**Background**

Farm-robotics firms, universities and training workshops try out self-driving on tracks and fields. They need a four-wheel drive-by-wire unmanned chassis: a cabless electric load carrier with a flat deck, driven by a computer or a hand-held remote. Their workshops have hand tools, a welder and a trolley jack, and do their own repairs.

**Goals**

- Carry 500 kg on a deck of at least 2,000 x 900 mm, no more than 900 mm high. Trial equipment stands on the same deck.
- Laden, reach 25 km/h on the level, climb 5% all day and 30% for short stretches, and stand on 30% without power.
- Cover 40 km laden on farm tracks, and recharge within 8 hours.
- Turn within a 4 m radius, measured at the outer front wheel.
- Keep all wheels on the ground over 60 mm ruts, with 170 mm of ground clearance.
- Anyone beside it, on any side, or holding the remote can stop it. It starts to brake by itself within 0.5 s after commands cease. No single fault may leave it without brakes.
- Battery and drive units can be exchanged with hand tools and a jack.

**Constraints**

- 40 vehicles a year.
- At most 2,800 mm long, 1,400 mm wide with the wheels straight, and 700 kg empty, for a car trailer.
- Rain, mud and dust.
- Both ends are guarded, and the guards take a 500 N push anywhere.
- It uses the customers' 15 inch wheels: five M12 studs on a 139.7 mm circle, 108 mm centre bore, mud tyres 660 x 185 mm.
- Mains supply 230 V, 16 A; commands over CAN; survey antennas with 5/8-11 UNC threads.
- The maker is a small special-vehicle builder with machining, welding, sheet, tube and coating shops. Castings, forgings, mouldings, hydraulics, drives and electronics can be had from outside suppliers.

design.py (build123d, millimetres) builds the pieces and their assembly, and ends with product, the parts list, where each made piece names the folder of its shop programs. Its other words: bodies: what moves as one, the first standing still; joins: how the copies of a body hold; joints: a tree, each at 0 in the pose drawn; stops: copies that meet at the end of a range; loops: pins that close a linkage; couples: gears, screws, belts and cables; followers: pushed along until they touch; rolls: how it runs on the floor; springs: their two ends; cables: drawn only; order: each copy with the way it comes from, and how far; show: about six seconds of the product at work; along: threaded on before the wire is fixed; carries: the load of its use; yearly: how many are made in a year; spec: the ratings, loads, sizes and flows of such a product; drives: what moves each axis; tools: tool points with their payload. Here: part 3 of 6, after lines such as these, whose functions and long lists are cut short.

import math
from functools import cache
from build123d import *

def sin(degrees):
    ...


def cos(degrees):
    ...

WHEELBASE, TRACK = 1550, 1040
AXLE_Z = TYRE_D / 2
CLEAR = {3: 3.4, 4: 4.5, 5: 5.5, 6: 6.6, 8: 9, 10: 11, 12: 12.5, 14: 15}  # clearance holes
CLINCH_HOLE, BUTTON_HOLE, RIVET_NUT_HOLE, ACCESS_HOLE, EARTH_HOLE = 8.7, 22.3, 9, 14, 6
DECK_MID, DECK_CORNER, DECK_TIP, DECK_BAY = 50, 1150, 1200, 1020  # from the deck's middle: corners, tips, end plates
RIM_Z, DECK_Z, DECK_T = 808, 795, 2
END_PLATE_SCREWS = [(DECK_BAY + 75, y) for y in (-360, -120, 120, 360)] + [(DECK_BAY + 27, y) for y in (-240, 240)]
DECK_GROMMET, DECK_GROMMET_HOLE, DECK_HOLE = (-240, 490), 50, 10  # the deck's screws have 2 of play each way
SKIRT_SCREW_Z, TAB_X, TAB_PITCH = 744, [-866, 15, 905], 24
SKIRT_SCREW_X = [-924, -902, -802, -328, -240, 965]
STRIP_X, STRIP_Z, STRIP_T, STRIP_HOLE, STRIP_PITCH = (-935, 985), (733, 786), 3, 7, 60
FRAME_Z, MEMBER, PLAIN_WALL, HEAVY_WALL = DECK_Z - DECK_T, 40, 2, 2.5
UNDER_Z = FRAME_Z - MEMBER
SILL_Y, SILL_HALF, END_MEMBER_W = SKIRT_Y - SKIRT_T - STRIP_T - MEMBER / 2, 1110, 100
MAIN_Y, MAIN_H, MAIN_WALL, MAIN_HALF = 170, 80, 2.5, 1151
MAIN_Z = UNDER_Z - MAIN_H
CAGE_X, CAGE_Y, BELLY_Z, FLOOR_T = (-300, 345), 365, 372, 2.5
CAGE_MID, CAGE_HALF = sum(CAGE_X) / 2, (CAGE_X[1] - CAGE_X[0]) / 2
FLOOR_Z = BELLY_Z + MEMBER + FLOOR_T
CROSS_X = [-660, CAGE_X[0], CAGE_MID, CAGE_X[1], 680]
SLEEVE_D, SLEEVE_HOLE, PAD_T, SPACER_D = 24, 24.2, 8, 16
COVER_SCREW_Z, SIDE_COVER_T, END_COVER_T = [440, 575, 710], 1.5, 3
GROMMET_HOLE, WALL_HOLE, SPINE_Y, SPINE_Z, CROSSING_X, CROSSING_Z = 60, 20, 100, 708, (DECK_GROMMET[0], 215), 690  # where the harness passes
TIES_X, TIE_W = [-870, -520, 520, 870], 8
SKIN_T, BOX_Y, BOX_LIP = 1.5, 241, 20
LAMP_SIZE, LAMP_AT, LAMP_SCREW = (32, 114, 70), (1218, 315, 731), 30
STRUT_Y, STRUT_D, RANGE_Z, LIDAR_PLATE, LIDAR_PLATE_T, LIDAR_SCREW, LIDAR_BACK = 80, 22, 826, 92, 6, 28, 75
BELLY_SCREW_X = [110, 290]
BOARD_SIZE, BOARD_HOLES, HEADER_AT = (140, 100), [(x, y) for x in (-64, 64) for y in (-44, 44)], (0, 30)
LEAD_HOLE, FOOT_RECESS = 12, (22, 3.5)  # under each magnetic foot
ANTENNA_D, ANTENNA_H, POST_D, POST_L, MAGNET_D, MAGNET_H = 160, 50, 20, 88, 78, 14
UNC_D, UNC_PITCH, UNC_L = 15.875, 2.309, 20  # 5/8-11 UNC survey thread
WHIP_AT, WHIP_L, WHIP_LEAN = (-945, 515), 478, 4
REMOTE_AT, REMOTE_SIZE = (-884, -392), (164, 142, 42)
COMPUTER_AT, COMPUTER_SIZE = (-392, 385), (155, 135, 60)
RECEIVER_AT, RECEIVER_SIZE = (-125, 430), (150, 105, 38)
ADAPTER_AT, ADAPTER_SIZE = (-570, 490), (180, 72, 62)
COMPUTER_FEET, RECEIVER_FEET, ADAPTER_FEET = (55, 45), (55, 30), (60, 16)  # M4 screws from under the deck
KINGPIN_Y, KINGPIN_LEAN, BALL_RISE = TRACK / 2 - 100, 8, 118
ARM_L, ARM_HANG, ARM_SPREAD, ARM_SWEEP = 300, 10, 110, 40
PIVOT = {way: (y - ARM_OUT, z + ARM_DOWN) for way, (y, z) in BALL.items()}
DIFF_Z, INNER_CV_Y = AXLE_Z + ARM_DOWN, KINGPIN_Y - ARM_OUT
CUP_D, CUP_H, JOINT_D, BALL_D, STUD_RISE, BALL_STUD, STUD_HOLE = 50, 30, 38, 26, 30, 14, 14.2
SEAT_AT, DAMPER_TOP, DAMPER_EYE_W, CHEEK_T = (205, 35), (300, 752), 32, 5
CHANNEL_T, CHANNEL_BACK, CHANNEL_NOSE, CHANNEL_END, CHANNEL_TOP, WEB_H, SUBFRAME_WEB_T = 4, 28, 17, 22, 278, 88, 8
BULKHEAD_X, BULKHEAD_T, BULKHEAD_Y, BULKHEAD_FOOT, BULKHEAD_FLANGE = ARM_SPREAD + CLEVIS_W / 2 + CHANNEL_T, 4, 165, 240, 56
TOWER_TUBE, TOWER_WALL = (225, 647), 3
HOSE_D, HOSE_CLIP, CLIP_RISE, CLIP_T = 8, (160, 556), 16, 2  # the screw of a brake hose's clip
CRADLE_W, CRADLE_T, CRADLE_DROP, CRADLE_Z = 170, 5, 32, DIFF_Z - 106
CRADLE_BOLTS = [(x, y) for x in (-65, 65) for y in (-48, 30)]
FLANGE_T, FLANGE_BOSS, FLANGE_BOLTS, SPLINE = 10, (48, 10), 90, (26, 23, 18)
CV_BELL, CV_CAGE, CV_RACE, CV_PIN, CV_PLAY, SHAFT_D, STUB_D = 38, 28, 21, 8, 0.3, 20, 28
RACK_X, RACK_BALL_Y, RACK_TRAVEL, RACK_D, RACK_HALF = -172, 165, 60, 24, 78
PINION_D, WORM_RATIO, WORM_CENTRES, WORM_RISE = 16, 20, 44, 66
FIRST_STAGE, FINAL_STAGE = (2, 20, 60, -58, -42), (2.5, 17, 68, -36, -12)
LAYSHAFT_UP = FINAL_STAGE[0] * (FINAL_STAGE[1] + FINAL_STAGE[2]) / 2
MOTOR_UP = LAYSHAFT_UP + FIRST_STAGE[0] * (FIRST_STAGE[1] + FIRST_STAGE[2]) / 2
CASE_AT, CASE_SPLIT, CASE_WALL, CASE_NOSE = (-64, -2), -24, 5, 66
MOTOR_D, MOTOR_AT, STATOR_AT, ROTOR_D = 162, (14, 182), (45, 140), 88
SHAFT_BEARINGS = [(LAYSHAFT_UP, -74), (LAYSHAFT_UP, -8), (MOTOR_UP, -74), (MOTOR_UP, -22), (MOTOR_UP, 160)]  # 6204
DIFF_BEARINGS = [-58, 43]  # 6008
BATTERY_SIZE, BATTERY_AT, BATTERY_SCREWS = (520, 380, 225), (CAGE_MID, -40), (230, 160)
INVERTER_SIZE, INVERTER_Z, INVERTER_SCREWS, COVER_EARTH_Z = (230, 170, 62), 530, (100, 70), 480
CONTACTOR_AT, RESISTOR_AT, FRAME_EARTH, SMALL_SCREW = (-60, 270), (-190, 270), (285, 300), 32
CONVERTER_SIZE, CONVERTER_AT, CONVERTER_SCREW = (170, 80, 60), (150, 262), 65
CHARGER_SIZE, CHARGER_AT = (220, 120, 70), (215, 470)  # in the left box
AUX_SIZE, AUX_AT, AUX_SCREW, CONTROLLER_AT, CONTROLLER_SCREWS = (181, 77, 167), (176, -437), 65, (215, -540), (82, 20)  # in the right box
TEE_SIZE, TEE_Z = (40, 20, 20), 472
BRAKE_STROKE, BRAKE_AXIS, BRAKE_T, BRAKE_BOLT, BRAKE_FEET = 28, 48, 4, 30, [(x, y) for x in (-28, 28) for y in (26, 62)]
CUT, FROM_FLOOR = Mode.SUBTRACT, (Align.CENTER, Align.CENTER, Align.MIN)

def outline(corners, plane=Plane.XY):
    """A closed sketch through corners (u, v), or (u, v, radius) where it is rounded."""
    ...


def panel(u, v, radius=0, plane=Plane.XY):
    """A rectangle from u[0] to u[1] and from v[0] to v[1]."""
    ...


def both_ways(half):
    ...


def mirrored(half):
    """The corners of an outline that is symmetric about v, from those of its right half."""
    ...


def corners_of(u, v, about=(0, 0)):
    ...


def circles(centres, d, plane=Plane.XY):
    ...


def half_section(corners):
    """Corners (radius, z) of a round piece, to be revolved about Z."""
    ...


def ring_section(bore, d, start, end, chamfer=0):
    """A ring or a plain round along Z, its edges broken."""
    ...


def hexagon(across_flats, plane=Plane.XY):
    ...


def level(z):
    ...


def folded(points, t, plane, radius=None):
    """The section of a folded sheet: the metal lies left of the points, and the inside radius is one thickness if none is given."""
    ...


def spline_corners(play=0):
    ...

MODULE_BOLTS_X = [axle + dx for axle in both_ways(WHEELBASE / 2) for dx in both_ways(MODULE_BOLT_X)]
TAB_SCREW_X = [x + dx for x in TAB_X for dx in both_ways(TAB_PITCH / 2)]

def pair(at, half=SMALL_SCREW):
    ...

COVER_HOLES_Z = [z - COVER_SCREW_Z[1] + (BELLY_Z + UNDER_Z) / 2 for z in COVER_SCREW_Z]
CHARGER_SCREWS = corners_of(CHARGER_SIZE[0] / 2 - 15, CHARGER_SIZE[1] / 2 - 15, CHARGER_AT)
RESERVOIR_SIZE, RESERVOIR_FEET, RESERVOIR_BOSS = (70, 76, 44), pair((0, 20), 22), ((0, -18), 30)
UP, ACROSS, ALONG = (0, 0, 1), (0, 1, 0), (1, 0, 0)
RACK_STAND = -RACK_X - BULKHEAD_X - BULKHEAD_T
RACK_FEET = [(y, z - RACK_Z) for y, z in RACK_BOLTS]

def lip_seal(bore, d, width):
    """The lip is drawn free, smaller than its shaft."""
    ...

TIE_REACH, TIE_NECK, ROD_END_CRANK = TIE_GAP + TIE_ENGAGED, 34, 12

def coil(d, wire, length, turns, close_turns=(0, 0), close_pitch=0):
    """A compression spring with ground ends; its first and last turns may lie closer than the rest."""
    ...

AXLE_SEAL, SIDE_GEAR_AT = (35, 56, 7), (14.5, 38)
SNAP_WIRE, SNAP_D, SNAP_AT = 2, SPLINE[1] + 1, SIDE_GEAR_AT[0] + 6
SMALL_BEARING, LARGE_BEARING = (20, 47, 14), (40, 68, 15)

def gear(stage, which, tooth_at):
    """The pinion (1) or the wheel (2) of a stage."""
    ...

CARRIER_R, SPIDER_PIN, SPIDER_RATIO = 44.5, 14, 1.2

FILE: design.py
def make_differential():
    """The carrier, with the final gear and the spider gears' pin."""
    half = [(SPLINE[0] / 2 + 0.4, -DIFF_BEARINGS[0]), (LARGE_BEARING[0] / 2, -DIFF_BEARINGS[0]), (LARGE_BEARING[0] / 2, DIFF_BEARINGS[1]), (24, DIFF_BEARINGS[1]), (30, 34), (CARRIER_R - 3, 34), (CARRIER_R, 30)]
    room = [(39.5, 29.2), (18.1, 29.2), (18.1, SIDE_GEAR_AT[1] + 0.2), (SPLINE[0] / 2 + 0.4, SIDE_GEAR_AT[1] + 0.2)]
    flipped = lambda corners: [(r, -z) for r, z in reversed(corners)]
    with BuildPart() as carrier:
        add(gear(FINAL_STAGE, 2, 90 + 180 / FINAL_STAGE[2]))
        revolve(ring_section(0, 2 * CARRIER_R - 8, FINAL_STAGE[3], FINAL_STAGE[4]), Axis.Z, mode=CUT)
        revolve(half_section(half + flipped(half) + flipped(room) + room), Axis.Z)
        extrude(panel(both_ways(22), (-10, 26), 6, Plane.XZ), CARRIER_R + 1, both=True, mode=CUT)
        extrude(circles([(0, 0)], SPIDER_PIN, Plane.YZ), CARRIER_R - 2, both=True)
    return carrier.part


def make_side_gear():
    with BuildPart() as wheel:
        revolve(half_section([(0, SIDE_GEAR_AT[0]), (17, SIDE_GEAR_AT[0]), (29, 24.7), (27, 29), (18, 29), (18, SIDE_GEAR_AT[1]), (0, SIDE_GEAR_AT[1])]), Axis.Z)
        extrude(outline(spline_corners()), SIDE_GEAR_AT[1], mode=CUT)
        revolve(ring_section(0, SPLINE[0] + 0.4, SNAP_AT - SNAP_WIRE / 2 - 0.1, SNAP_AT + SNAP_WIRE / 2 * cos(30)), Axis.Z, mode=CUT)
    return wheel.part


def make_spider_gear():
    with BuildPart() as wheel:
        revolve(half_section([(SPIDER_PIN / 2 + 0.05, 17.5), (14.3, 17.5), (24.1, 29), (14, 36.7), (SPIDER_PIN / 2 + 0.05, 36.7)]), Axis.Z)
    return wheel.part


def bearing_ring(size, outer):
    bore, d, width = size
    split_d = bore + 0.32 * (d - bore)
    with BuildPart() as ring:
        revolve(ring_section(*((split_d + 0.2, d) if outer else (bore, split_d)), 0, width), Axis.Z)
    return ring.part


def make_shaft_bearing_inner():
    return bearing_ring(SMALL_BEARING, False)


def make_shaft_bearing_outer():
    return bearing_ring(SMALL_BEARING, True)


def make_carrier_bearing_inner():
    return bearing_ring(LARGE_BEARING, False)


def make_carrier_bearing_outer():
    return bearing_ring(LARGE_BEARING, True)


def make_axle_seal():
    return lip_seal(*AXLE_SEAL)


def make_input_seal():
    return lip_seal(SMALL_BEARING[0], 35, 7)


MOTOR_BORE, PHASE_AT, MOTOR_TOP = MOTOR_D - 20, [36, 54, 72], MOTOR_D / 2 + 26


def make_motor_housing():
    """Finned, with the terminal box on top and the resolver in its end bell."""
    start, end, r, seat = *MOTOR_AT, MOTOR_D / 2, SHAFT_BEARINGS[4][1]
    fins = [corner for z in range(start + 14, end - 30, 12) for corner in ((r, z), (r - 6, z + 1), (r - 6, z + 7), (r, z + 8))]
    with BuildPart() as housing:
        revolve(half_section([(MOTOR_BORE / 2, start), (r, start), *fins, (r, end - 18), (r - 8, end - 10), (36, end - 8), (32, end), (0, end), (0, end - 4), (18, end - 4), (18, seat + SMALL_BEARING[2]),
                              (SMALL_BEARING[1] / 2, seat + SMALL_BEARING[2]), (SMALL_BEARING[1] / 2, seat), (MOTOR_BORE / 2, seat)]), Axis.Z)
        extrude(panel(both_ways(28), (PHASE_AT[0] - 16, PHASE_AT[-1] + 40), 5, Plane.XZ.offset(-MOTOR_TOP)), MOTOR_TOP - r + 9)
    return housing.part


def make_motor_stator():
    start, end, bore = *STATOR_AT, ROTOR_D / 2 + 0.6
    with BuildPart() as stator:
        revolve(half_section([(bore, start), (bore + 3, start), (bore + 3, start - 17, 7), (MOTOR_BORE / 2 - 5, start - 17, 7), (MOTOR_BORE / 2 - 5, start), (MOTOR_BORE / 2, start),
                              (MOTOR_BORE / 2, end), (MOTOR_BORE / 2 - 5, end), (MOTOR_BORE / 2 - 5, end + 17, 7), (bore + 3, end + 17, 7), (bore + 3, end), (bore, end)]), Axis.Z)
    return stator.part


def make_motor_rotor():
    with BuildPart() as rotor:
        revolve(ring_section(0, SMALL_BEARING[0], MOTOR_AT[0], MOTOR_AT[1] - 6), Axis.Z)
        revolve(ring_section(0, 27, STATOR_AT[0] - 15, SHAFT_BEARINGS[4][1]), Axis.Z)
        revolve(ring_section(0, ROTOR_D, *STATOR_AT, 1), Axis.Z)
    return rotor.part


PARKING_BRAKE = (162, -128, -79)


def make_parking_brake():
    """Spring-applied: coil, armature and pressure plate in one housing. The two give 5.4 kN at the tyres, against the motors' 4.2, and hold the laden vehicle on 30 degrees."""
    d, start, end = PARKING_BRAKE
    with BuildPart() as brake:
        revolve(half_section([(0, start), (d / 2, start, 4), (d / 2, end), (14, end), (14, end - 5.8), (d / 2 - 8, end - 5.8), (d / 2 - 8, end - 13.2), (14, end - 13.2), (14, start + 12), (0, start + 12)]), Axis.Z)
    return brake.part


def make_parking_disc():
    with BuildPart() as disc:
        revolve(ring_section(SMALL_BEARING[0], PARKING_BRAKE[0] - 20, PARKING_BRAKE[2] - 13, PARKING_BRAKE[2] - 6), Axis.Z)
    return disc.part


# ---------------------------------------------------------------- steering rack: bought; the origin is the middle of the rack

RACK_FLAT = 8
PINION_X = -RACK_FLAT - PINION_D / 2 - 0.2
WORM_X, WORM_D, STEER_MOTOR = PINION_X - WORM_CENTRES, 22, (76, 50, 165)
RACK_PLATE, SOCKET_D, SOCKET_AT, SOCKET_NECK = 62, 36, (RACK_BALL_Y - 22, RACK_BALL_Y + 6), 12
BELLOWS_AT, BELLOWS_FOLDS = (RACK_PLATE + 2, RACK_BALL_Y - 8), 12
SIDEWAYS = Plane((0, 0, 0), x_dir=(1, 0, 0), z_dir=(0, 1, 0))


def make_rack_housing():
    pinion, worm = [(PINION_X, 0)], [(WORM_X, -WORM_RISE)]
    with BuildPart() as housing:
        extrude(circles([(0, 0)], 42, SIDEWAYS), RACK_HALF, both=True)
        extrude(panel(both_ways(RACK_PLATE), (RACK_FEET[1][1] - 14, 24), 10, Plane.YZ.offset(RACK_STAND)), -8)
        extrude(panel(both_ways(RACK_PLATE - 6), both_ways(14), 0, Plane.YZ), RACK_STAND)
        extrude(outline([(0, 0), (RACK_STAND, 0), (RACK_STAND, RACK_FEET[1][1]), (RACK_STAND - 8, RACK_FEET[1][1])], Plane.XZ), 24, both=True)
        extrude(circles(pinion, 38, level(-24)), WORM_RISE + 24)
        extrude(circles(pinion, 80, level(WORM_RISE)), 16, both=True)
        extrude(circles(pinion, 44, level(WORM_RISE)), 30)  # absolute angle sensor
        extrude(circles(worm, 30, SIDEWAYS.offset(-36)), 36 + STEER_MOTOR[1])
        extrude(circles([(0, 0)], RACK_D + 0.1, SIDEWAYS), RACK_HALF, both=True, mode=CUT)
        extrude(circles(pinion, PINION_D + 0.1, level(-18)), WORM_RISE + 38, mode=CUT)
        extrude(circles(pinion, 2 * WORM_CENTRES - WORM_D + 4, level(WORM_RISE)), 10, both=True, mode=CUT)
        extrude(circles(worm, WORM_D + 0.1, SIDEWAYS.offset(-30)), 30 + STEER_MOTOR[1], mode=CUT)
        extrude(circles(RACK_FEET, CLEAR[10], Plane.YZ.offset(RACK_STAND)), -8, mode=CUT)
    return housing.part


def make_rack_bar():
    """With the socket of an axial joint at each end, in which a tie rod's stud swings 35 degrees."""
    with BuildPart() as bar:
        extrude(circles([(0, 0)], RACK_D, SIDEWAYS), SOCKET_AT[0], both=True)
        for side in (1, -1):
            extrude(circles([(0, 0)], SOCKET_D, SIDEWAYS.offset(side * SOCKET_AT[0])), side * (SOCKET_AT[1] - SOCKET_AT[0]))
        with Locations(*[(0, y, 0) for y in both_ways(RACK_BALL_Y)]):
            Sphere(BALL_D / 2 + 0.1, mode=CUT)
        extrude(panel((-RACK_D, -RACK_FLAT), both_ways(RACK_TRAVEL + 12)), RACK_D, both=True, mode=CUT)
    return bar.part


def make_rack_stud():
    """The ball is the origin, and the shank lies along Z."""
    with BuildPart() as stud:
        Sphere(BALL_D / 2)
        revolve(half_section([(0, 0), (SOCKET_NECK / 2, 0), (SOCKET_NECK / 2, 22), (7, 26), (7, TIE_REACH), (0, TIE_REACH)]), Axis.Z)
    return stud.part


def make_steering_pinion():
    """With its worm wheel."""
    with BuildPart() as pinion:
        revolve(ring_section(0, PINION_D, -17.9, WORM_RISE + 19.9), Axis.Z)
        revolve(ring_section(0, 2 * WORM_CENTRES - WORM_D - 0.4, WORM_RISE - 8, WORM_RISE + 8, 1), Axis.Z)
    return pinion.part


def make_steering_motor():
    """Stator, and the driver in its end."""
    d, start, end = STEER_MOTOR
    with BuildPart() as motor:
        revolve(half_section([(WORM_D / 2 + 0.05, start), (d / 2, start, 4), (d / 2, end, 4), (0, end), (0, end - 26), (23, end - 26), (23, start + 10), (WORM_D / 2 + 0.05, start + 10)]), Axis.Z)
    return motor.part


def make_steering_rotor():
    """With the worm."""
    with BuildPart() as rotor:
        revolve(ring_section(0, WORM_D, -29.9, STEER_MOTOR[2] - 26.1), Axis.Z)
        revolve(ring_section(0, 45, STEER_MOTOR[1] + 16, STEER_MOTOR[2] - 32, 1), Axis.Z)
    return rotor.part


def make_rack_bellows():
    """Its folds open and close over the rack's whole travel without stretching the rubber."""
    flanks = 2 * BELLOWS_FOLDS
    folds = [(SOCKET_D / 2 + 0.2 if k == flanks else 27 if k % 2 else 21.2, BELLOWS_AT[0] + (BELLOWS_AT[1] - BELLOWS_AT[0]) * k / flanks) for k in range(flanks + 1)]
    with BuildPart() as bellows:
        revolve(half_section(folds + [(r + 2, z) for r, z in reversed(folds)]), Axis.Z)
    return bellows.part


# ---------------------------------------------------------------- brake unit; its axis is Z


def make_brake_bracket():
    with BuildPart() as bracket:
        extrude(folded([(0, BRAKE_AXIS + 34), (0, 0), (78, 0)], BRAKE_T, Plane.YZ), 44, both=True)
        extrude(circles([(0, BRAKE_AXIS)], 24, Plane.XZ), -BRAKE_T, mode=CUT)
        extrude(circles(pair((0, BRAKE_AXIS), BRAKE_BOLT), CLEAR[8], Plane.XZ), -BRAKE_T, mode=CUT)
        extrude(circles(BRAKE_FEET, CLINCH_HOLE), BRAKE_T, mode=CUT)
    return bracket.part


ACTUATOR_L, CYLINDER_L, CYLINDER_BORE, PISTON_SPRING_TURNS, PISTON_STEM_D = 190, 170, 19, 9, 6
PRIMARY, SECONDARY, BORE_END = (8, 50), (88, 118), CYLINDER_L - 10  # each piston's back and face, released
INLET_AT, OUTLET_AT = [PRIMARY[1] + 2, SECONDARY[1] + 2], [SECONDARY[0] - 5, BORE_END - 5]  # front circuit, rear circuit


def make_brake_actuator():
    with BuildPart() as case:
        extrude(panel(both_ways(40), both_ways(32), 8), -110)
        revolve(ring_section(0, 60, -ACTUATOR_L, -110, 3), Axis.Z)
        revolve(half_section([(0, -100), (14.1, -100), (14.1, -10), (7.05, -10), (7.05, 0), (0, 0)]), Axis.Z, mode=CUT)
        extrude(circles(pair((0, 0), BRAKE_BOLT), 8), -18, mode=CUT)
    return case.part


def make_brake_push_rod():
    """With the ball screw's nut."""
    with BuildPart() as rod:
        revolve(half_section([(0, -100), (14, -100), (14, -10 - BRAKE_STROKE), (7, -10 - BRAKE_STROKE), (7, BRAKE_T + 8), (0, BRAKE_T + 8)]), Axis.Z)
    return rod.part


INLET_D, OUTLET_D, PORT_BOSS = 2, 3.5, 26


def make_master_cylinder():
    """Each piston first shuts its inlet, and then drives the fluid before it through its outlet."""
    with BuildPart() as cylinder:
        extrude(panel(both_ways(BRAKE_BOLT + 10), both_ways(19), 10), 10)
        revolve(ring_section(0, 36, 0, CYLINDER_L, 2), Axis.Z)
        extrude(circles([(0, z) for z in INLET_AT], 18, Plane.XZ), -PORT_BOSS)
        extrude(circles([(0, z) for z in OUTLET_AT], 18, Plane.YZ), PORT_BOSS)
        revolve(ring_section(0, CYLINDER_BORE + 0.1, 0, BORE_END), Axis.Z, mode=CUT)
        extrude(circles([(0, z) for z in INLET_AT], INLET_D, Plane.XZ), -PORT_BOSS, mode=CUT)
        extrude(circles([(0, z) for z in INLET_AT], 8, Plane.XZ.offset(-PORT_BOSS)), 12, mode=CUT)
        extrude(circles([(0, z) for z in OUTLET_AT], OUTLET_D, Plane.YZ), PORT_BOSS, mode=CUT)
        extrude(circles(pair((0, 0), BRAKE_BOLT), CLEAR[8]), 10, mode=CUT)
    return cylinder.part


def piston_section(back, face):
    r = CYLINDER_BORE / 2
    return [(0, back), (r, back), (r, back + 8), (7, back + 8), (7, face - 10), (r, face - 10), (r, face)]


def make_brake_piston():
    """Its stem pushes the floating piston if the front circuit leaks."""
    stem = SECONDARY[0] - BRAKE_STROKE / 2
    with BuildPart() as piston:
        revolve(half_section([*piston_section(*PRIMARY), (PISTON_STEM_D / 2, PRIMARY[1]), (PISTON_STEM_D / 2, stem), (0, stem)]), Axis.Z)
    return piston.part


def make_floating_piston():
    """Its stem meets the bore's end if the rear circuit leaks, which leaves half the stroke for the front one."""
    stem = BORE_END - BRAKE_STROKE / 2
    with BuildPart() as piston:
        revolve(half_section([*piston_section(*SECONDARY), (PISTON_STEM_D / 2, SECONDARY[1]), (PISTON_STEM_D / 2, stem), (0, stem)]), Axis.Z)
    return piston.part

def make_primary_spring():
    return coil(16, 1.5, SECONDARY[0] - PRIMARY[1], PISTON_SPRING_TURNS)


def make_return_spring():
    return coil(16, 1.6, BORE_END - SECONDARY[1], PISTON_SPRING_TURNS)


def make_fluid_reservoir():
    """Translucent, outside on the nose and above the hoses, where it is checked and filled; its two outlets and its level switch look through the sheet."""
    (w, h, deep), (boss_at, boss_d) = RESERVOIR_SIZE, RESERVOIR_BOSS
    with BuildPart() as tank:
        add(casing(RESERVOIR_SIZE, 8, RESERVOIR_FEET))
        extrude(circles([(0, deep / 2)], 36, Plane.XZ.offset(-h / 2)), -16)
        extrude(circles([boss_at], boss_d), -14)
        extrude(panel(both_ways(w / 2 - 3), both_ways(h / 2 - 3), 5, level(14)), deep - 18, mode=CUT)
        extrude(circles(pair(boss_at, 8), 5), 14, both=True, mode=CUT)
    return tank.part


# ---------------------------------------------------------------- electrics: bought units stand on z = 0


def casing(size, radius, screws=(), thread=6, depth=12):
    """A closed case with a rounded lid, and tapped holes in its base."""
    with BuildPart() as case:
        extrude(panel(both_ways(size[0] / 2), both_ways(size[1] / 2), radius), size[2])
        fillet(case.faces().sort_by(Axis.Z)[-1].edges(), radius / 2)
        if screws:
            extrude(circles(screws, thread), depth, mode=CUT)
    return case.part


def make_brake_tee():
    return casing(TEE_SIZE, 4, [(0, 0)], depth=10)


def make_proportioning_valve():
    """The rear module's tee. Above 10 bar it passes a quarter of the rise, so that the front wheels lock first, laden or empty"""
    with BuildPart() as valve:
        add(make_brake_tee())
        extrude(circles([(0, TEE_SIZE[2] / 2)], 18, Plane.XZ.offset(6)), 40)
    return valve.part


TERMINAL_H = 14
BATTERY_POLES, BATTERY_WALL, CELL_ROWS = {"plus": (150, 130), "minus": (-150, 130), "data": (150, -60)}, 3, (12, 2)
LID_AT = BATTERY_SIZE[2] - 12
LID_SCREWS = [(x, y) for x in (-220, 0, 220) for y in both_ways(BATTERY_SIZE[1] / 2 - 6.5)]


def make_battery_case():
    x, y, z = BATTERY_SIZE
    with BuildPart() as case:
        add(casing(BATTERY_SIZE, 12))
        extrude(panel(both_ways(x / 2 - BATTERY_WALL), both_ways(y / 2 - BATTERY_WALL), 9, level(18)), z, mode=CUT)
        split(bisect_by=level(LID_AT), keep=Keep.BOTTOM)
        extrude(circles(LID_SCREWS, 11, level(LID_AT)), -16)
        extrude(circles(LID_SCREWS, 4, level(LID_AT)), -10, mode=CUT)
        extrude(circles(corners_of(*BATTERY_SCREWS), 8), 16, mode=CUT)
        for at in both_ways(x / 4):  # handles, on the side that it slides out to
            extrude(panel((at - 65, at + 65), (-y / 2 - 40, -y / 2), 0, level(z / 2)), 6, both=True)
            extrude(panel((at - 55, at + 55), (-y / 2 - 30, -y / 2), 0, level(z / 2)), 6, both=True, mode=CUT)
    return case.part


def make_battery_lid():
    x, y, z = BATTERY_SIZE
    with BuildPart() as lid:
        add(casing(BATTERY_SIZE, 12))
        split(bisect_by=level(LID_AT), keep=Keep.TOP)
        extrude(circles(LID_SCREWS, 4.5, level(LID_AT)), 3, mode=CUT)
        extrude(circles(LID_SCREWS, 9, level(LID_AT + 3)), z - LID_AT, mode=CUT)
        extrude(circles(list(BATTERY_POLES.values()), 24, level(z)), TERMINAL_H)
    return lid.part


def make_battery_cells():
    """24 prismatic cells in two rows, with their links and the management board"""
    with BuildPart() as cells:
        extrude(panel(both_ways(256), both_ways(177), 4, level(18)), 6)
        with Locations(level(24)), GridLocations(41, 180, *CELL_ROWS):
            Box(39, 174, 170, align=FROM_FLOOR)
        with Locations(level(194)), GridLocations(82, 110, CELL_ROWS[0] // 2, 4):
            Box(62, 20, 4, align=FROM_FLOOR)
        extrude(panel(both_ways(90), both_ways(38), 2, level(194)), 12)
    return cells.part


INVERTER_POLES, INVERTER_POLE_Z = {"data": -96, "minus": -40, "plus": -12, "U": 20, "V": 46, "W": 72}, 32
INVERTER_TOP = INVERTER_SIZE[1] / 2 + TERMINAL_H


def make_inverter():
    with BuildPart() as inverter:
        add(casing(INVERTER_SIZE, 10, corners_of(*INVERTER_SCREWS)))
        with Locations(level(INVERTER_SIZE[2] - 10)), GridLocations(20, 1, 10, 1):
            Box(12, INVERTER_SIZE[1] - 30, 10, align=FROM_FLOOR, mode=CUT)
        extrude(circles([(u, INVERTER_POLE_Z) for u in INVERTER_POLES.values()], 20, Plane.XZ.offset(-INVERTER_TOP)), TERMINAL_H + 1)
    return inverter.part


SMALL_POLE, SMALL_TOP = 16, {"Contactor": 72, "Main fuse": 46, "Branch fuse": 38, "Precharge unit": 42, "Fuse box": 52, "Power relay": 52}


def small_unit(name, body_d=0):
    """A foot with two tapped holes, a body, and two terminals on top."""
    top = SMALL_TOP[name]
    with BuildPart() as unit:
        add(casing((2 * SMALL_SCREW + 20, 46, 16), 6, pair((0, 0))))
        extrude(circles([(0, 0)], body_d, level(14)) if body_d else panel(both_ways(30), both_ways(19), 4, level(14)), top - 24)
        extrude(circles(pair((0, 0), SMALL_POLE), 16, level(top)), -11)
    return unit.part


def make_contactor():
    return small_unit("Contactor", 56)


def make_main_fuse():
    return small_unit("Main fuse")


def make_branch_fuse():
    return small_unit("Branch fuse")


def make_precharge_unit():
    return small_unit("Precharge unit")


def make_fuse_box():
    return small_unit("Fuse box")


def make_power_relay():
    return small_unit("Power relay", 44)


CHARGER_FEET = [(x - CHARGER_AT[0], y - CHARGER_AT[1]) for x, y in CHARGER_SCREWS]
CONVERTER_FEET, AUX_FEET = pair((0, 0), CONVERTER_SCREW), pair((0, 0), AUX_SCREW)


def finned(size, screws):
    with BuildPart() as unit:
        add(casing(size, 8, screws))
        with Locations(level(size[2] - 10)), GridLocations(12, 1, int(size[0] // 12) - 2, 1):
            Box(7, size[1] - 50, 10, align=FROM_FLOOR, mode=CUT)
    return unit.part


def make_charger():
    return finned(CHARGER_SIZE, CHARGER_FEET)


def make_converter():
    return finned(CONVERTER_SIZE, CONVERTER_FEET)


def make_auxiliary_battery():
    with BuildPart() as battery:
        add(casing(AUX_SIZE, 6, AUX_FEET))
        extrude(circles(AUX_FEET, 16, level(AUX_SIZE[2] - 1)), 9)
    return battery.part


BUTTON_BACK = 42


def panel_part(head, back=BUTTON_BACK):
    """A 22 mm panel device with this head; its ring nut is a piece of its own."""
    with BuildPart() as device:
        revolve(half_section([(0, -back), (9, -back), (9, -14), (11, -14), (11, 0), *head]), Axis.Z)
    return device.part


def make_stop_button():
    return panel_part([(15, 0), (15, 8), (9, 8), (9, 14), (20, 14), (20, 22, 4), (0, 25)])


def make_key_switch():
    with BuildPart() as switch:
        add(panel_part([(15, 0), (15, 7, 2), (10, 7), (10, 11), (0, 11)]))
        extrude(panel(both_ways(2), both_ways(11), 1.5, level(10)), 12)
    return switch.part


def make_push_button():
    return panel_part([(15, 0), (15, 8, 2), (10, 8), (10, 11, 1), (0, 11)])


def make_panel_socket():
    return panel_part([(16, 0), (16, 4), (13, 4), (13, 16, 2), (0, 16)])


SWITCH_POLE = 14


def make_service_switch():
    """Fitted from behind the sheet, with its ring nut outside"""
    with BuildPart() as switch:
        revolve(half_section([(0, -30), (26, -30, 3), (26, -SKIN_T), (11, -SKIN_T), (11, 9), (0, 9)]), Axis.Z)
        extrude(circles([(0, v) for v in both_ways(SWITCH_POLE)], 14, level(-BUTTON_BACK)), BUTTON_BACK - 29)
        extrude(panel(both_ways(4), both_ways(10), 3, level(9)), 15)
    return switch.part


def make_charge_inlet():
    return panel_part([(24, 0), (24, 4), (19, 4), (19, 16, 3), (8, 17), (8, 21), (0, 21)])


RING_NUT_H = 6


def make_ring_nut():
    with BuildPart() as nut:
        extrude(hexagon(28), RING_NUT_H)
        extrude(circles([(0, 0)], 22), RING_NUT_H, mode=CUT)
    return nut.part


def grommet(hole, t):
    bore, seat, rim, r = hole / 2 - 3, hole / 2, hole / 2 + 3, 1.4
    with BuildPart() as ring:
        revolve(half_section([(bore, -3, r), (rim, -3, r), (rim, 0), (seat, 0), (seat, t), (rim, t), (rim, t + 3, r), (bore, t + 3, r)]), Axis.Z)
    return ring.part


def make_end_grommet():
    return grommet(GROMMET_HOLE, END_COVER_T)


def make_side_grommet():
    return grommet(GROMMET_HOLE, SIDE_COVER_T)


def make_wall_grommet():
    return grommet(WALL_HOLE, SKIN_T)


def make_deck_grommet():
    return grommet(DECK_GROMMET_HOLE, DECK_T)


def make_lead_grommet():
    seat = LEAD_HOLE / 2 + 0.05
    with BuildPart() as bush:
        revolve(half_section([(3.5, -6), (seat - 0.8, -6), (seat, -4), (seat, 0), (seat + 3, 0), (seat + 3, 2), (3.5, 2, 1)]), Axis.Z)
    return bush.part


BOARD_T, HEADER_HOLE, HEADER_PITCH = 1.6, 1.75, 4
HEADER_PINS = [(HEADER_AT[0] + HEADER_PITCH * (k - (count - 1) / 2), HEADER_AT[1] + HEADER_PITCH * row) for row, count in ((1, 12), (0, 11), (-1, 12)) for k in range(count)]


def make_control_board():
    with BuildPart() as board:
        extrude(panel(both_ways(BOARD_SIZE[0] / 2), both_ways(BOARD_SIZE[1] / 2)), BOARD_T)
        extrude(circles(BOARD_HOLES, 3.2), BOARD_T, mode=CUT)
        extrude(circles(HEADER_PINS, HEADER_HOLE), BOARD_T, mode=CUT)
    return board.part


CONTROLLER_SIZE, CONTROLLER_ROOM, CONTROLLER_LID_T, CONTROLLER_LID_SCREWS, BOARD_UP = (176, 120), (144, 104), 3, corners_of(82, 48), 9
HEADER_FLANGE, HEADER_SHROUD, HARNESS_PLUG = (77, 32, 14), (61, 23, 18), (66, 28, 34)  # AMPSEAL, 35 ways
CONTROLLER_H = BOARD_UP + BOARD_T + HEADER_FLANGE[2]
PLUG_GAP, LATCH_W, LATCH_AT, LATCH_BARB = CONTROLLER_LID_T + 1, 10, 2, 0.45  # from the header's flange to the plug's rim, and from there to the catch


def about_middle(size, grow=0, radius=3, plane=Plane.XY):
    return panel(both_ways(size[0] / 2 + grow), both_ways(size[1] / 2 + grow), radius, plane)


def seal_ring(plane):
    return about_middle(CONTROLLER_ROOM, 5, 6, plane) - about_middle(CONTROLLER_ROOM, 3, 4, plane)


def make_controller_case():
    top = level(CONTROLLER_H)
    with BuildPart() as case:
        extrude(about_middle(CONTROLLER_SIZE, radius=8), CONTROLLER_H)
        extrude(about_middle(CONTROLLER_ROOM, plane=top), 2 - CONTROLLER_H, mode=CUT)
        extrude(circles(BOARD_HOLES, 7), BOARD_UP)
        extrude(seal_ring(top), -1.5, mode=CUT)
        extrude(circles(BOARD_HOLES, 3, level(BOARD_UP)), -7, mode=CUT)
        extrude(circles(CONTROLLER_LID_SCREWS, 4, top), -10, mode=CUT)
        extrude(circles(corners_of(*CONTROLLER_SCREWS), 6), 12, mode=CUT)
    return case.part


def make_controller_seal():
    """Drawn at its free height"""
    with BuildPart() as seal:
        extrude(seal_ring(level(CONTROLLER_H - 1.5)), 1.9)
    return seal.part


def make_controller_lid():
    """Presses on the gasket of the header's flange"""
    with BuildPart() as lid:
        extrude(about_middle(CONTROLLER_SIZE, radius=8), CONTROLLER_LID_T)
        extrude(about_middle(HEADER_SHROUD, 0.5, plane=Plane((*HEADER_AT, 0))), CONTROLLER_LID_T, mode=CUT)
        extrude(circles(CONTROLLER_LID_SCREWS, CLEAR[4]), CONTROLLER_LID_T, mode=CUT)
    return lid.part


def keyed_shroud(grow, plane):
    x, y = HEADER_SHROUD[0] / 2 + grow, HEADER_SHROUD[1] / 2 + grow
    return outline([(-x, -y, 3), (x - 6, -y), (x, 6 - y), (x, y, 3), (-x, y, 3)], plane)


def make_board_header():
    """Stands on the board; its pins are left out"""
    with BuildPart() as header:
        extrude(about_middle(HEADER_FLANGE), HEADER_FLANGE[2])
        extrude(keyed_shroud(0, level(HEADER_FLANGE[2])), HEADER_SHROUD[2])
        wall, catch = HEADER_SHROUD[1] / 2, HEADER_FLANGE[2] + PLUG_GAP + LATCH_AT
        extrude(outline([(wall, catch), (wall + LATCH_BARB, catch), (wall + LATCH_BARB, catch + 1), (wall, catch + 3)], Plane.YZ), LATCH_W / 2 - 1, both=True)
    return header.part


def make_harness_plug():
    """All the controller's leads end in it, and it goes on one way only"""
    with BuildPart() as plug:
        extrude(about_middle(HARNESS_PLUG, radius=5), HARNESS_PLUG[2])
        extrude(keyed_shroud(0.05, Plane.XY), HEADER_SHROUD[2] - PLUG_GAP, mode=CUT)
        extrude(panel(both_ways(LATCH_W / 2), (LATCH_AT, LATCH_AT + 4), plane=Plane.XZ), -HARNESS_PLUG[1], mode=CUT)
        for x in both_ways(LATCH_W / 2 + 3):  # two slits free the latch
            extrude(panel((x - 0.5, x + 0.5), (0, HEADER_SHROUD[2] - PLUG_GAP), plane=Plane.XZ), -HARNESS_PLUG[1], mode=CUT)
    return plug.part


# ---------------------------------------------------------------- lamps, sensors and what lies on the deck

LAMP_BASE, LAMP_STUD = 14, 13


def make_lamp_housing():
    with BuildPart() as housing:
        extrude(panel(both_ways(LAMP_SIZE[1] / 2), both_ways(LAMP_SIZE[2] / 2), 7), LAMP_BASE)
        extrude(circles(pair((0, 0), LAMP_SCREW), 6), -LAMP_STUD)
    return housing.part


def make_lamp_lens():
    with BuildPart() as lens:
        add(casing((*LAMP_SIZE[1:], LAMP_SIZE[0] - LAMP_BASE), 7))
        extrude(panel(both_ways(LAMP_SIZE[1] / 2 - 7), both_ways(LAMP_SIZE[2] / 2 - 7), 3, level(LAMP_SIZE[0] - LAMP_BASE)), -1, mode=CUT)
        extrude(circles([(-30, 0)], 30, level(LAMP_SIZE[0] - LAMP_BASE)), -2.5, mode=CUT)
        extrude(panel((-4, 36), (-24, -2), 2, level(LAMP_SIZE[0] - LAMP_BASE)), -2.5, mode=CUT)
    return lens.part


CAMERA_FEET, CAMERA_L = pair((0, 0), 18), 88


def make_end_camera():
    with BuildPart() as camera:
        extrude(panel(both_ways(25), both_ways(18), 5), 12)
        extrude(panel(both_ways(13), both_ways(13), 5), 24)
        extrude(panel(both_ways(22), both_ways(20), 7, level(24)), CAMERA_L - 24)
        revolve(half_section([(0, CAMERA_L - 4), (10, CAMERA_L - 6), (15, CAMERA_L), (0, CAMERA_L)]), Axis.Z, mode=CUT)
        extrude(circles(CAMERA_FEET, 4), 10, mode=CUT)
    return camera.part


def make_deck_camera():
    with BuildPart() as camera:
        revolve(half_section([(0, 0), (30, 0), (30, 12, 3), (20, 16), (20, 22), (0, 22)]), Axis.Z)
        extrude(panel(both_ways(27), both_ways(24), 8, level(22)), 52)
        extrude(circles([(0, 50)], 34, Plane.XZ), 34)
        extrude(circles([(0, 0)], FOOT_RECESS[0]), FOOT_RECESS[1], mode=CUT)
    return camera.part


LIDAR_D, LIDAR_H = 72, 78


def make_lidar():
    r = LIDAR_D / 2
    with BuildPart() as lidar:
        revolve(half_section([(0, 0), (r, 0), (r, 18), (r - 3, 20), (r - 3, LIDAR_H - 12), (r, LIDAR_H - 10), (r, LIDAR_H - 4), (0, LIDAR_H - 4)]), Axis.Z)
        extrude(panel(both_ways(LIDAR_PLATE / 2), both_ways(LIDAR_PLATE / 2), 10), 7)
        extrude(circles(pair((0, 0), LIDAR_SCREW), 6), 12, mode=CUT)
    return lidar.part


def make_lidar_cap():
    with BuildPart() as cap:
        revolve(half_section([(0, LIDAR_H - 4), (LIDAR_D / 2, LIDAR_H - 4), (LIDAR_D / 2, LIDAR_H, 2.5), (0, LIDAR_H)]), Axis.Z)
    return cap.part


def make_range_sensor():
    with BuildPart() as sensor:
        add(casing((36, 32, 40), 5))
        extrude(panel(both_ways(10), both_ways(14), 2), -3)
        extrude(circles([(0, -STRUT_D / 2)], STRUT_D, Plane.XZ), 20, both=True, mode=CUT)  # the saddle that sits on the strut
        extrude(circles([(0, 0)], 6), 12, both=True, mode=CUT)
    return sensor.part


def make_satellite_antenna():
    r, rim = ANTENNA_D / 2, ANTENNA_H - 20
    with BuildPart() as antenna:
        with BuildSketch(Plane.XZ):
            with BuildLine():
                Polyline((0, ANTENNA_H), (0, UNC_L + 2), (UNC_D / 2, UNC_L + 2), (UNC_D / 2, 0), (14, 0), (16, 7), (r - 4, rim - 4), (r, rim - 3), (r, rim))
                ThreePointArc((r, rim), (r / 2, ANTENNA_H - 4.8), (0, ANTENNA_H))
            make_face()
        revolve(axis=Axis.Z)
    return antenna.part


def make_magnetic_foot():
    r = MAGNET_D / 2
    with BuildPart() as foot:
        revolve(half_section([(4, 0), (r, 0), (r, MAGNET_H - 3, 4), (r - 10, MAGNET_H - 3), (r - 12, MAGNET_H - 5), (17, MAGNET_H - 5), (14, MAGNET_H), (4, MAGNET_H)]), Axis.Z)
        extrude(circles([(0, 0)], FOOT_RECESS[0]), FOOT_RECESS[1], mode=CUT)
    return foot.part


def make_whip_antenna():
    """Magnetic base, spring, loading coil, rod and tip."""
    rod = [(0, 8), (7, 8), (7, 60), (5, 64), (5, 150), (7.5, 154), (7.5, 186), (3.5, 194), (3, WHIP_L - 26), (5, WHIP_L - 22), (5, WHIP_L, 3), (0, WHIP_L)]
    with BuildPart() as whip:
        revolve(half_section([(0, 0), (15, 0), (15, 8), (9, 18), (0, 18)]), Axis.Z)
        leaning = Plane.XZ.rotated((0, -WHIP_LEAN, 0))
        revolve(outline(rod, leaning), Axis((0, 0, 0), leaning.y_dir))
    return whip.part


REMOTE_STICKS, REMOTE_SCREEN = [(32, -42), (32, 42)], ((-68, -14), (-44, 44))


def make_remote_control():
    x, y, z = REMOTE_SIZE
    with BuildPart() as remote:
        extrude(outline(mirrored([(y / 2 - 6, -x / 2, 12), (y / 2, x / 4, 60), (y / 2 - 8, x / 2, 26)]), Plane.XY.rotated((0, 0, -90))), z)
        fillet(remote.faces().sort_by(Axis.Z)[-1].edges(), 8)
        extrude(panel(*REMOTE_SCREEN, 3, level(z)), -2, mode=CUT)
        extrude(circles(REMOTE_STICKS, 38, level(z)), -3, mode=CUT)
        extrude(circles([(0, 16), (24, 20)], 9, Plane.YZ.offset(-x / 2)), 4, mode=CUT)
        extrude(circles([(x / 2 - 16, v) for v in (-30, 0, 30)], 4, level(z - 1)), 16)
    return remote.part


def make_remote_screen():
    with BuildPart() as screen:
        extrude(panel(*REMOTE_SCREEN, 3, level(REMOTE_SIZE[2] - 2)), 1.5)
    return screen.part


def make_remote_stick():
    with BuildPart() as stick:
        revolve(half_section([(0, 0), (12, 0), (8, 5), (3, 6), (3, 14), (5.5, 14), (5.5, 26, 1.5), (0, 26)]), Axis.Z)
    return stick.part


def make_deck_computer():
    x, y, z = COMPUTER_SIZE
    with BuildPart() as computer:
        add(casing(COMPUTER_SIZE, 6, corners_of(*COMPUTER_FEET), 4, 10))
        extrude(panel(both_ways(x / 2 - 30), both_ways(y / 2 - 30), 3, level(z)), -1, mode=CUT)
    return computer.part


def make_deck_receiver():
    with BuildPart() as receiver:
        add(casing(RECEIVER_SIZE, 6, corners_of(*RECEIVER_FEET), 4, 10))
        extrude(circles([(-40, 18)], 14, Plane.XZ.offset(RECEIVER_SIZE[1] / 2 - 1)), 9)
    return receiver.part


def make_power_adapter():
    return casing(ADAPTER_SIZE, 22, corners_of(*ADAPTER_FEET), 4, 10)


PLUG_SIZE = (56, 24, 18)


def make_power_plug():
    with BuildPart() as plug:
        add(casing(PLUG_SIZE, 4))
        with Locations(level(PLUG_SIZE[2] - 2)), GridLocations(10, 1, 3, 1):
            Box(3, PLUG_SIZE[1], 2, align=FROM_FLOOR, mode=CUT)
    return plug.part


# ---------------------------------------------------------------- screws and nuts

HEX = {8: (13, 5.3), 10: (16, 6.4), 12: (18, 7.5), 14: (21, 8.8), 20: (30, 12.5), 6: (10, 4)}  # across flats, head height
BUTTON = {3: (5.7, 1.65), 4: (7.6, 2.2), 6: (10.5, 3.3)}


def shank(d, length):
    return half_section([(0, -length), (d / 2 - 0.6, -length), (d / 2, 0.6 - length), (d / 2, 0), (0, 0)])


def make_bolt(d, length):
    """ISO 4017"""
    with BuildPart() as bolt:
        extrude(hexagon(HEX[d][0]), HEX[d][1])
        revolve(shank(d, length), Axis.Z)
    return bolt.part


def make_cap_screw(d, length):
    """ISO 4762"""
    with BuildPart() as screw:
        revolve(ring_section(0, 1.5 * d + 1, 0, d, d / 16), Axis.Z)
        revolve(shank(d, length), Axis.Z)
        extrude(hexagon(d - 2, level(d)), -d / 2, mode=CUT)
    return screw.part


def make_button_screw(d, length):
    """ISO 7380"""
    head, high = BUTTON[d]
    with BuildPart() as screw:
        revolve(half_section([(0, 0), (head / 2, 0), (head / 2, 0.15 * high), (0.4 * head, 0.62 * high), (0.22 * head, high), (0, high)]), Axis.Z)
        revolve(shank(d, length), Axis.Z)
        extrude(hexagon(0.6 * d, level(high)), -0.6 * high, mode=CUT)
    return screw.part


def make_nut(d, high, insert=0):
    """ISO 4035, or ISO 7040 with the height of its nylon insert"""
    with BuildPart() as nut:
        extrude(hexagon(HEX[d][0]), high)
        if insert:
            revolve(ring_section(0, 0.9 * HEX[d][0], high, high + insert), Axis.Z)
        extrude(circles([(0, 0)], d), high + insert, mode=CUT)
    return nut.part


def make_washer(bore, d, t):
    """ISO 7089"""
    with BuildPart() as washer:
        revolve(ring_section(bore, d, 0, t), Axis.Z)
    return washer.part


def make_clinch_nut():
    with BuildPart() as nut:
        revolve(half_section([(3, -0.9), (CLINCH_HOLE / 2, -0.9), (CLINCH_HOLE / 2, 0), (5.5, 0), (5.5, 4), (3, 4)]), Axis.Z)
    return nut.part


RIVET_NUT_L = 12


def make_rivet_nut():
    """As set, flush with the tube; its collapsed collar is left out"""
    with BuildPart() as nut:
        revolve(ring_section(6, RIVET_NUT_HOLE, -RIVET_NUT_L, 0), Axis.Z)
    return nut.part


def make_earth_stud():
    with BuildPart() as stud:
        revolve(half_section([(0, 0), (3, 0), (3, 15.4), (2.4, 16), (0, 16)]), Axis.Z)
    return stud.part


def make_hose_clip():
    """A rubber-lined P-clip; its screw is the origin, and the hose runs along X."""
    centre = CLIP_RISE, HOSE_D / 2 + CLIP_T
    with BuildPart() as clip:
        extrude(panel(both_ways(7), (-8, CLIP_RISE), 2), CLIP_T)
        extrude(circles([centre], HOSE_D + 2 * CLIP_T - 0.2, Plane.YZ), 7, both=True)
        extrude(circles([centre], HOSE_D, Plane.YZ), 7, both=True, mode=CUT)
        extrude(circles([(0, 0)], CLEAR[6]), CLIP_T, mode=CUT)
    return clip.part


def make_cable_tie():
    """Round a main rail and the bundle beside it."""
    def loop(t):
        outer, inner, bundle = MAIN_Y + MEMBER / 2 + t, MAIN_Y - MEMBER / 2, SPINE_Y - 20 - t
        return [(outer, MAIN_Z - t, 3.5 + t), (outer, UNDER_Z + t, 3.5 + t), (inner, UNDER_Z + t), (bundle, SPINE_Z + 22 + t, 6 + t), (bundle, SPINE_Z - 22 - t, 6 + t), (inner, MAIN_Z - t)]
    with BuildPart() as tie:
        extrude(outline(loop(1.5)), TIE_W)
        extrude(outline(loop(0)), TIE_W, mode=CUT)
    return tie.part


# ---------------------------------------------------------------- where each copy stands, what holds it, and how it gets there

PLACES, BODIES, JOINS, JOINTS, LOOPS, COUPLES, STOPS, SPRINGS, FOLLOWERS, DRIVES, WHEELS = {}, {"frame": []}, [], [], [], [], [], [], [], [], []
DOWN, BACK = (0, 0, -1), (-1, 0, 0)


def facing(origin, z, x=None):
    """The place that turns a piece's Z (and X) into these directions."""
    return Location(Plane(origin, x_dir=x, z_dir=z))


def flank(side, inner, t, x=0, z=0):
    """For a flat piece drawn in (x, z) that lies from y = inner outward on that side."""
    return facing((x, inner + t if side > 0 else -inner, z), (0, -1, 0), ALONG)


def end_on(side, x, t, y=0, z=0):
    """For a flat piece drawn in (y, z) that lies from x to x + t, turned over on the right side."""
    return facing((x if side > 0 else x + t, y, z), (side, 0, 0), (0, side, 0))


OUTWARD = facing((0, 0, 0), ACROSS, BACK)


class Site:
    """A frame of reference, and the body that the copies put there belong to."""

    def __init__(self, place=Location(), body="frame"):
        self.place, self.body = place, body

    def at(self, place=Location(), body=None):
        return Site(self.place * place, body or self.body)

    def point(self, *p):
        return [round(v, 4) + 0.0 for v in (self.place * Pos(*p)).position]

    def way(self, *d):
        return [round(v, 6) + 0.0 for v in (self.place * Pos(*d)).position - self.place.position]

    def put(self, piece, place=Location(), body=None):
        PLACES.setdefault(piece, []).append(self.place * place)
        copy = f"{piece}-{len(PLACES[piece])}"
        BODIES.setdefault(body or self.body, []).append(copy)
        return copy

    def step(self, copies, way, travel, **more):
        return {"put": copies if isinstance(copies, list) else [copies], "from": self.way(*Vector(way).normalized()), "travel": travel, **more}

    def group(self, name, steps, way=None, travel=0, path=None, **more):
        arrival = {"put": ["@" + name], "path": [self.way(*move) for move in path]} if path else self.step("@" + name, way, travel, **more)
        return [{"group": name, "steps": steps}, arrival]

    def screws(self, piece, spots, outward, travel=30, then=None):
        """Screws or nuts that bear on these spots, and come from outward; `then` is a side move, where there is no room to go on."""
        copies = [self.put(piece, facing(spot, outward)) for spot in spots]
        return {"put": copies, "path": [self.way(*Vector(outward) * travel), self.way(*then)]} if then else self.step(copies, outward, travel)

    def joint(self, name, kind, on, at, axis, moves=None, **more):
        JOINTS.append({"name": name, "type": kind, "on": on, "moves": moves or name, "at": self.point(*at), "axis": self.way(*axis), **more})


def first(*copies):
    return {"put": list(copies)}


def join(kind, ones, others):
    listed = lambda copies: copies if isinstance(copies, list) else [copies]
    JOINS.extend([one, other, kind] for one in listed(ones) for other in listed(others))


def clinched(site, sheet, spots, inward):
    step = site.screws("Clinch nut", spots, inward, 12)
    join("press", sheet, step["put"])
    return step


def bushed(site, sheet, spots, outward):
    step = site.screws("Lead grommet", spots, outward, 20)
    join("press", sheet, step["put"])
    return step


def riveted(tube, spots, outward):
    step = CAR.screws("Rivet nut", spots, outward, 20)
    join("crimp", tube, step["put"])
    return step


def earth_point(site, sheet, spot, t):
    """A clinched stud on bare metal, whose nut holds only the earth wire's ring; the ring is left out"""
    stud = site.put("Earth stud", Pos(*spot) * Pos(0, 0, -t))
    join("press", stud, sheet)
    return [site.step(stud, DOWN, 25), site.screws("Nut M6", [spot], UP)]


def unit_couple(follows, drive, ratio, follower, driver):
    COUPLES.append({"follows": follows, "drive": drive, "ratio": ratio, "between": [follower, driver], "unit": True})


CAR, SIDES = Site(), (1, -1)
ENDS = {"front": CAR.at(Pos(DECK_MID, 0, 0)), "rear": CAR.at(Pos(DECK_MID, 0, 0) * Rot(0, 0, 180))}
MODULES = {"front": CAR.at(Pos(WHEELBASE / 2, 0, 0)), "rear": CAR.at(Pos(-WHEELBASE / 2, 0, 0) * Rot(0, 0, 180))}
TURNED = Rot(0, 0, 90)


def frame():
    """All seams are MIG fillet welds."""
    member_z, rail_z = FRAME_Z - MEMBER / 2, BELLY_Z + MEMBER / 2
    mains = [CAR.put("Main rail", Pos(DECK_MID, side * MAIN_Y, MAIN_Z + MAIN_H / 2)) for side in SIDES]
    cross = [CAR.put("Cross member", Pos(x, 0, member_z) * TURNED) for x in CROSS_X]
    ends = [end.put("End member", Pos(SILL_HALF - END_MEMBER_W / 2, 0, member_z) * TURNED) for end in ENDS.values()]
    steps = [first(cross[0]), CAR.step(mains, DOWN, 60), CAR.step(cross[1:] + ends, UP, 60)]
    join("weld", mains, cross + ends)
    inserts = []  # after coating
    for side, main in zip(SIDES, mains):
        sleeves = [CAR.put("Module sleeve", Pos(x, side * MAIN_Y, MAIN_Z)) for x in MODULE_BOLTS_X]
        sill, strip = CAR.put("Sill", Pos(DECK_MID, side * SILL_Y, member_z)), CAR.put("Edge strip", flank(side, SILL_Y + MEMBER / 2, STRIP_T))
        join("weld", main, sleeves)
        join("weld", sill, cross + ends + [strip])
        inserts.append(clinched(CAR, strip, [(x, side * (SILL_Y + MEMBER / 2), SKIRT_SCREW_Z) for x in SKIRT_SCREW_X + TAB_SCREW_X], (0, -side, 0)))
        steps += [CAR.step(sleeves, UP, 130), CAR.step(sill, (0, side, 0), 60), CAR.step(strip, (0, side, 0), 30)]
    for (end, rails), member in zip(zip(ENDS.values(), (mains, mains[::-1])), ends):
        pads = [end.put("Guard pad", end_on(side, MAIN_HALF, PAD_T)) for side in SIDES]
        spacers = [end.put("Plate spacer", Pos(x, y, FRAME_Z)) for x, y in END_PLATE_SCREWS]
        for pad, rail in zip(pads, rails):
            join("weld", pad, rail)
        join("weld", member, spacers)
        steps += [end.step(pads, ALONG, 30), end.step(spacers, UP, 30)]
    posts = {(way, side): CAR.put("Cage post", facing((x, side * CAGE_Y, (BELLY_Z + UNDER_Z) / 2), (0, side, 0), (0, 0, -way * side))) for x, way in zip(CAGE_X, (-1, 1)) for side in SIDES}
    rails = [CAR.put("Cage rail", Pos(CAGE_MID, side * CAGE_Y, rail_z)) for side in SIDES]
    ties = [CAR.put("Cage cross rail", Pos(x, 0, rail_z) * TURNED) for x in CAGE_X]
    floor = CAR.put("Cage floor", Pos(0, 0, BELLY_Z + MEMBER))
    for (way, side), post in posts.items():
        join("weld", post, [rails[side < 0], ties[way > 0], cross[2 + way]])
        for u, v in ((way, 0), (0, side)):
            inserts.append(riveted(post, [(CAGE_X[way > 0] + u * MEMBER / 2, side * CAGE_Y + v * MEMBER / 2, z) for z in COVER_HOLES_Z], (u, v, 0)))
    inserts += [riveted(rail, [(x, side * CAGE_Y, BELLY_Z) for x in BELLY_SCREW_X], DOWN) for side, rail in zip(SIDES, rails)]
    join("weld", floor, rails + ties)
    cage = [first(rails[0]), CAR.step([posts[-1, 1], posts[1, 1]], UP, 60), CAR.step(ties, UP, 60), CAR.step([posts[-1, -1], posts[1, -1]], UP, 60), CAR.step(rails[1], DOWN, 60), CAR.step(floor, UP, 380)]
    return steps + CAR.group("belly cage", cage, DOWN, 150) + inserts + earth_point(CAR, floor, (*FRAME_EARTH, FLOOR_Z), FLOOR_T)


def subframe(module, end):
    plates = [module.put("Bulkhead", Rot(0, 0, turn) * Pos(BULKHEAD_X, 0, 0)) for turn in (0, 180)]
    cradle = module.put("Cradle", Pos(0, 0, CRADLE_Z))
    steps, tubes, channels, webs = [first(cradle)], [], {}, []
    for side in SIDES:
        half = module.at(Rot(0, 0, 90 - 90 * side))
        middle = [(a + b) / 2 for a, b in zip(PIVOT[1], PIVOT[-1])]
        leaning = half.at(Pos(0, *middle) * Rot(KINGPIN_LEAN, 0, 0))
        for way in SIDES:
            channels[side * way, side] = leaning.put("Pivot channel", Pos(way * ARM_SPREAD, 0, 0))
        webs.append(leaning.put("Subframe web", flank(-1, CHANNEL_BACK, SUBFRAME_WEB_T)))
        join("weld", webs[-1], [channels[way, side] for way in SIDES])
        tubes.append(leaning.step(webs[-1], DOWN, 100))
        tube = half.put("Tower tube", Pos(0, *TOWER_TUBE))
        cheeks = [half.put("Tower cheek", end_on(1, x, CHEEK_T)) for x in (DAMPER_EYE_W / 2, -DAMPER_EYE_W / 2 - CHEEK_T)]
        join("weld", tube, cheeks + plates)
        tubes += half.group(f"{end} tower {1 + (side < 0)}", [first(tube), half.step(cheeks[0], ALONG, 130), half.step(cheeks[1], BACK, 130)], ACROSS, 100)
    for way, plate in zip(SIDES, plates):
        own = [channels[way, side] for side in SIDES]
        shoes = [module.put("Bolt shoe", Rot(0, 0, 90 - 90 * way) * Pos(BULKHEAD_X, y, MAIN_Z - BULKHEAD_T)) for y in both_ways(MAIN_Y)]
        join("weld", plate, own + shoes + [cradle])
        steps += module.group(f"{end} bulkhead {1 + (way < 0)}", [first(plate), module.step(own, (-way, 0, 0), 60), module.step(shoes, (way, 0, 0), 70)], (way, 0, 0), 80)
    return steps + tubes


def transaxle(module, end):
    """One bought unit; the motor turns 12 times to a turn of the differential."""
    unit = module.at(Pos(0, 0, DIFF_Z) * OUTWARD)
    axle, layshaft, rotor = f"{end} axle", f"{end} layshaft", f"{end} rotor"
    at_motor, at_layshaft = Pos(0, MOTOR_UP, 0), Pos(0, LAYSHAFT_UP, 0)
    copies = {piece: unit.put(piece, place, body) for piece, place, body in (
        ("Gear case", Location(), None), ("Gear case cover", Location(), None), ("Motor housing", at_motor, None), ("Motor stator", at_motor, None), ("Parking brake", at_motor, None),
        ("Input seal", at_motor * Pos(0, 0, CASE_AT[1]), None), ("Motor rotor", at_motor, rotor), ("Input shaft", at_motor, rotor), ("Parking disc", at_motor, rotor),
        ("Layshaft", at_layshaft, layshaft), ("Differential", Location(), axle))}
    parts = list(copies.values())
    for up, z in SHAFT_BEARINGS:
        parts += [unit.put("Shaft bearing inner", Pos(0, up, z), rotor if up == MOTOR_UP else layshaft), unit.put("Shaft bearing outer", Pos(0, up, z))]
    for z in DIFF_BEARINGS:
        parts += [unit.put("Carrier bearing inner", Pos(0, 0, z), axle), unit.put("Carrier bearing outer", Pos(0, 0, z))]
    for name, up in ((axle, 0), (layshaft, LAYSHAFT_UP), (rotor, MOTOR_UP)):
        unit.joint(name, "hinge", "frame", (0, up, CASE_SPLIT), (0, 0, 1 if end == "front" else -1))
    unit_couple(layshaft, axle, -FINAL_STAGE[2] / FINAL_STAGE[1], copies["Layshaft"], copies["Differential"])
    unit_couple(rotor, layshaft, -FIRST_STAGE[2] / FIRST_STAGE[1], copies["Input shaft"], copies["Layshaft"])
    gears, spiders = {}, {}
    for side in SIDES:
        gear_body, spider_body = f"{corner_name(end, side)} side gear", f"{end} spider {1 + (side < 0)}"
        gears[side] = gear_body, unit.put("Side gear", Rot(0, 90 - 90 * side, 0), gear_body)
        spiders[side] = spider_body, unit.put("Spider gear", Rot(0, -90 * side, 0), spider_body)
        parts += [gears[side][1], spiders[side][1], unit.put("Axle seal", Rot(0, 90 - 90 * side, 0) * Pos(0, 0, CASE_NOSE) * Rot(180, 0, 0))]
        unit.joint(gear_body, "hinge", axle, (0, 0, side * 33), UP)
        unit.joint(spider_body, "hinge", axle, (-side * 27, 0, 0), (-side, 0, 0))
    for body, copy in spiders.values():
        unit_couple(body, gears[1][0], -SPIDER_RATIO, copy, gears[1][1])
    unit_couple(gears[-1][0], spiders[1][0], 1 / SPIDER_RATIO, gears[-1][1], spiders[1][1])
    DRIVES.append({"joint": axle, "by": [copies["Motor stator"], copies["Motor rotor"]], "rated": 175, "peak": 700, "speed": 1500, "brake": True})
    return [module.step(parts, (0, 0.03, 1), 480), module.screws("Bolt M10x20", [(x, y, CRADLE_Z - CRADLE_T) for x, y in CRADLE_BOLTS], DOWN)], gears


def corner_name(end, side):
    return f"{end} {'left' if (side > 0) == (end == 'front') else 'right'}"

def half_shaft(corner, name, gear_body, side_gear):
    """From the side gear to the wheel, by two joints that each bend about two crossed axes; the inner one also slides."""
    shaft = corner.at(facing((0, INNER_CV_Y, DIFF_Z), (0, cos(ARM_HANG), -sin(ARM_HANG)), ALONG), f"{name} half shaft")
    inboard = corner.at(facing((0, INNER_CV_Y, DIFF_Z), (0, -1, 0), ALONG), gear_body)
    outer, ring = corner.put("Outer joint", Pos(0, KINGPIN_Y, AXLE_Z) * OUTWARD, f"{name} wheel"), inboard.put("Snap ring", Pos(0, 0, INNER_CV_Y - SNAP_AT))
    parts = [inboard.put("Inner joint"), ring, outer, shaft.put("Half shaft"), shaft.put("Inner boot"), shaft.put("Outer boot", Pos(0, 0, ARM_L) * Rot(180, 0, 0)),
             shaft.put("Joint cage", body=f"{name} inner cage"), shaft.put("Joint cage", Pos(0, 0, ARM_L), f"{name} outer cage")]
    join("snap", ring, side_gear)
    inboard.joint(f"{name} inner cage", "turn-slide", gear_body, (0, 0, 0), UP, about=inboard.way(*ALONG))
    shaft.joint(f"{name} half shaft", "hinge", f"{name} inner cage", (0, 0, 0), ACROSS)
    shaft.joint(f"{name} outer cage", "hinge", f"{name} half shaft", (0, 0, ARM_L), ACROSS)
    LOOPS.extend({"between": [f"{name} outer cage", f"{name} wheel"], "at": shaft.point(u, 0, ARM_L), "axis": shaft.way(*ALONG)} for u in both_ways(CV_CAGE + 3))
    seal = corner.put("Stub seal", Pos(0, KINGPIN_Y, AXLE_Z) * OUTWARD, f"{name} wheel")
    join("press", seal, outer)
    return [corner.step(parts, ACROSS, 200), corner.step(seal, ACROSS, 140)]
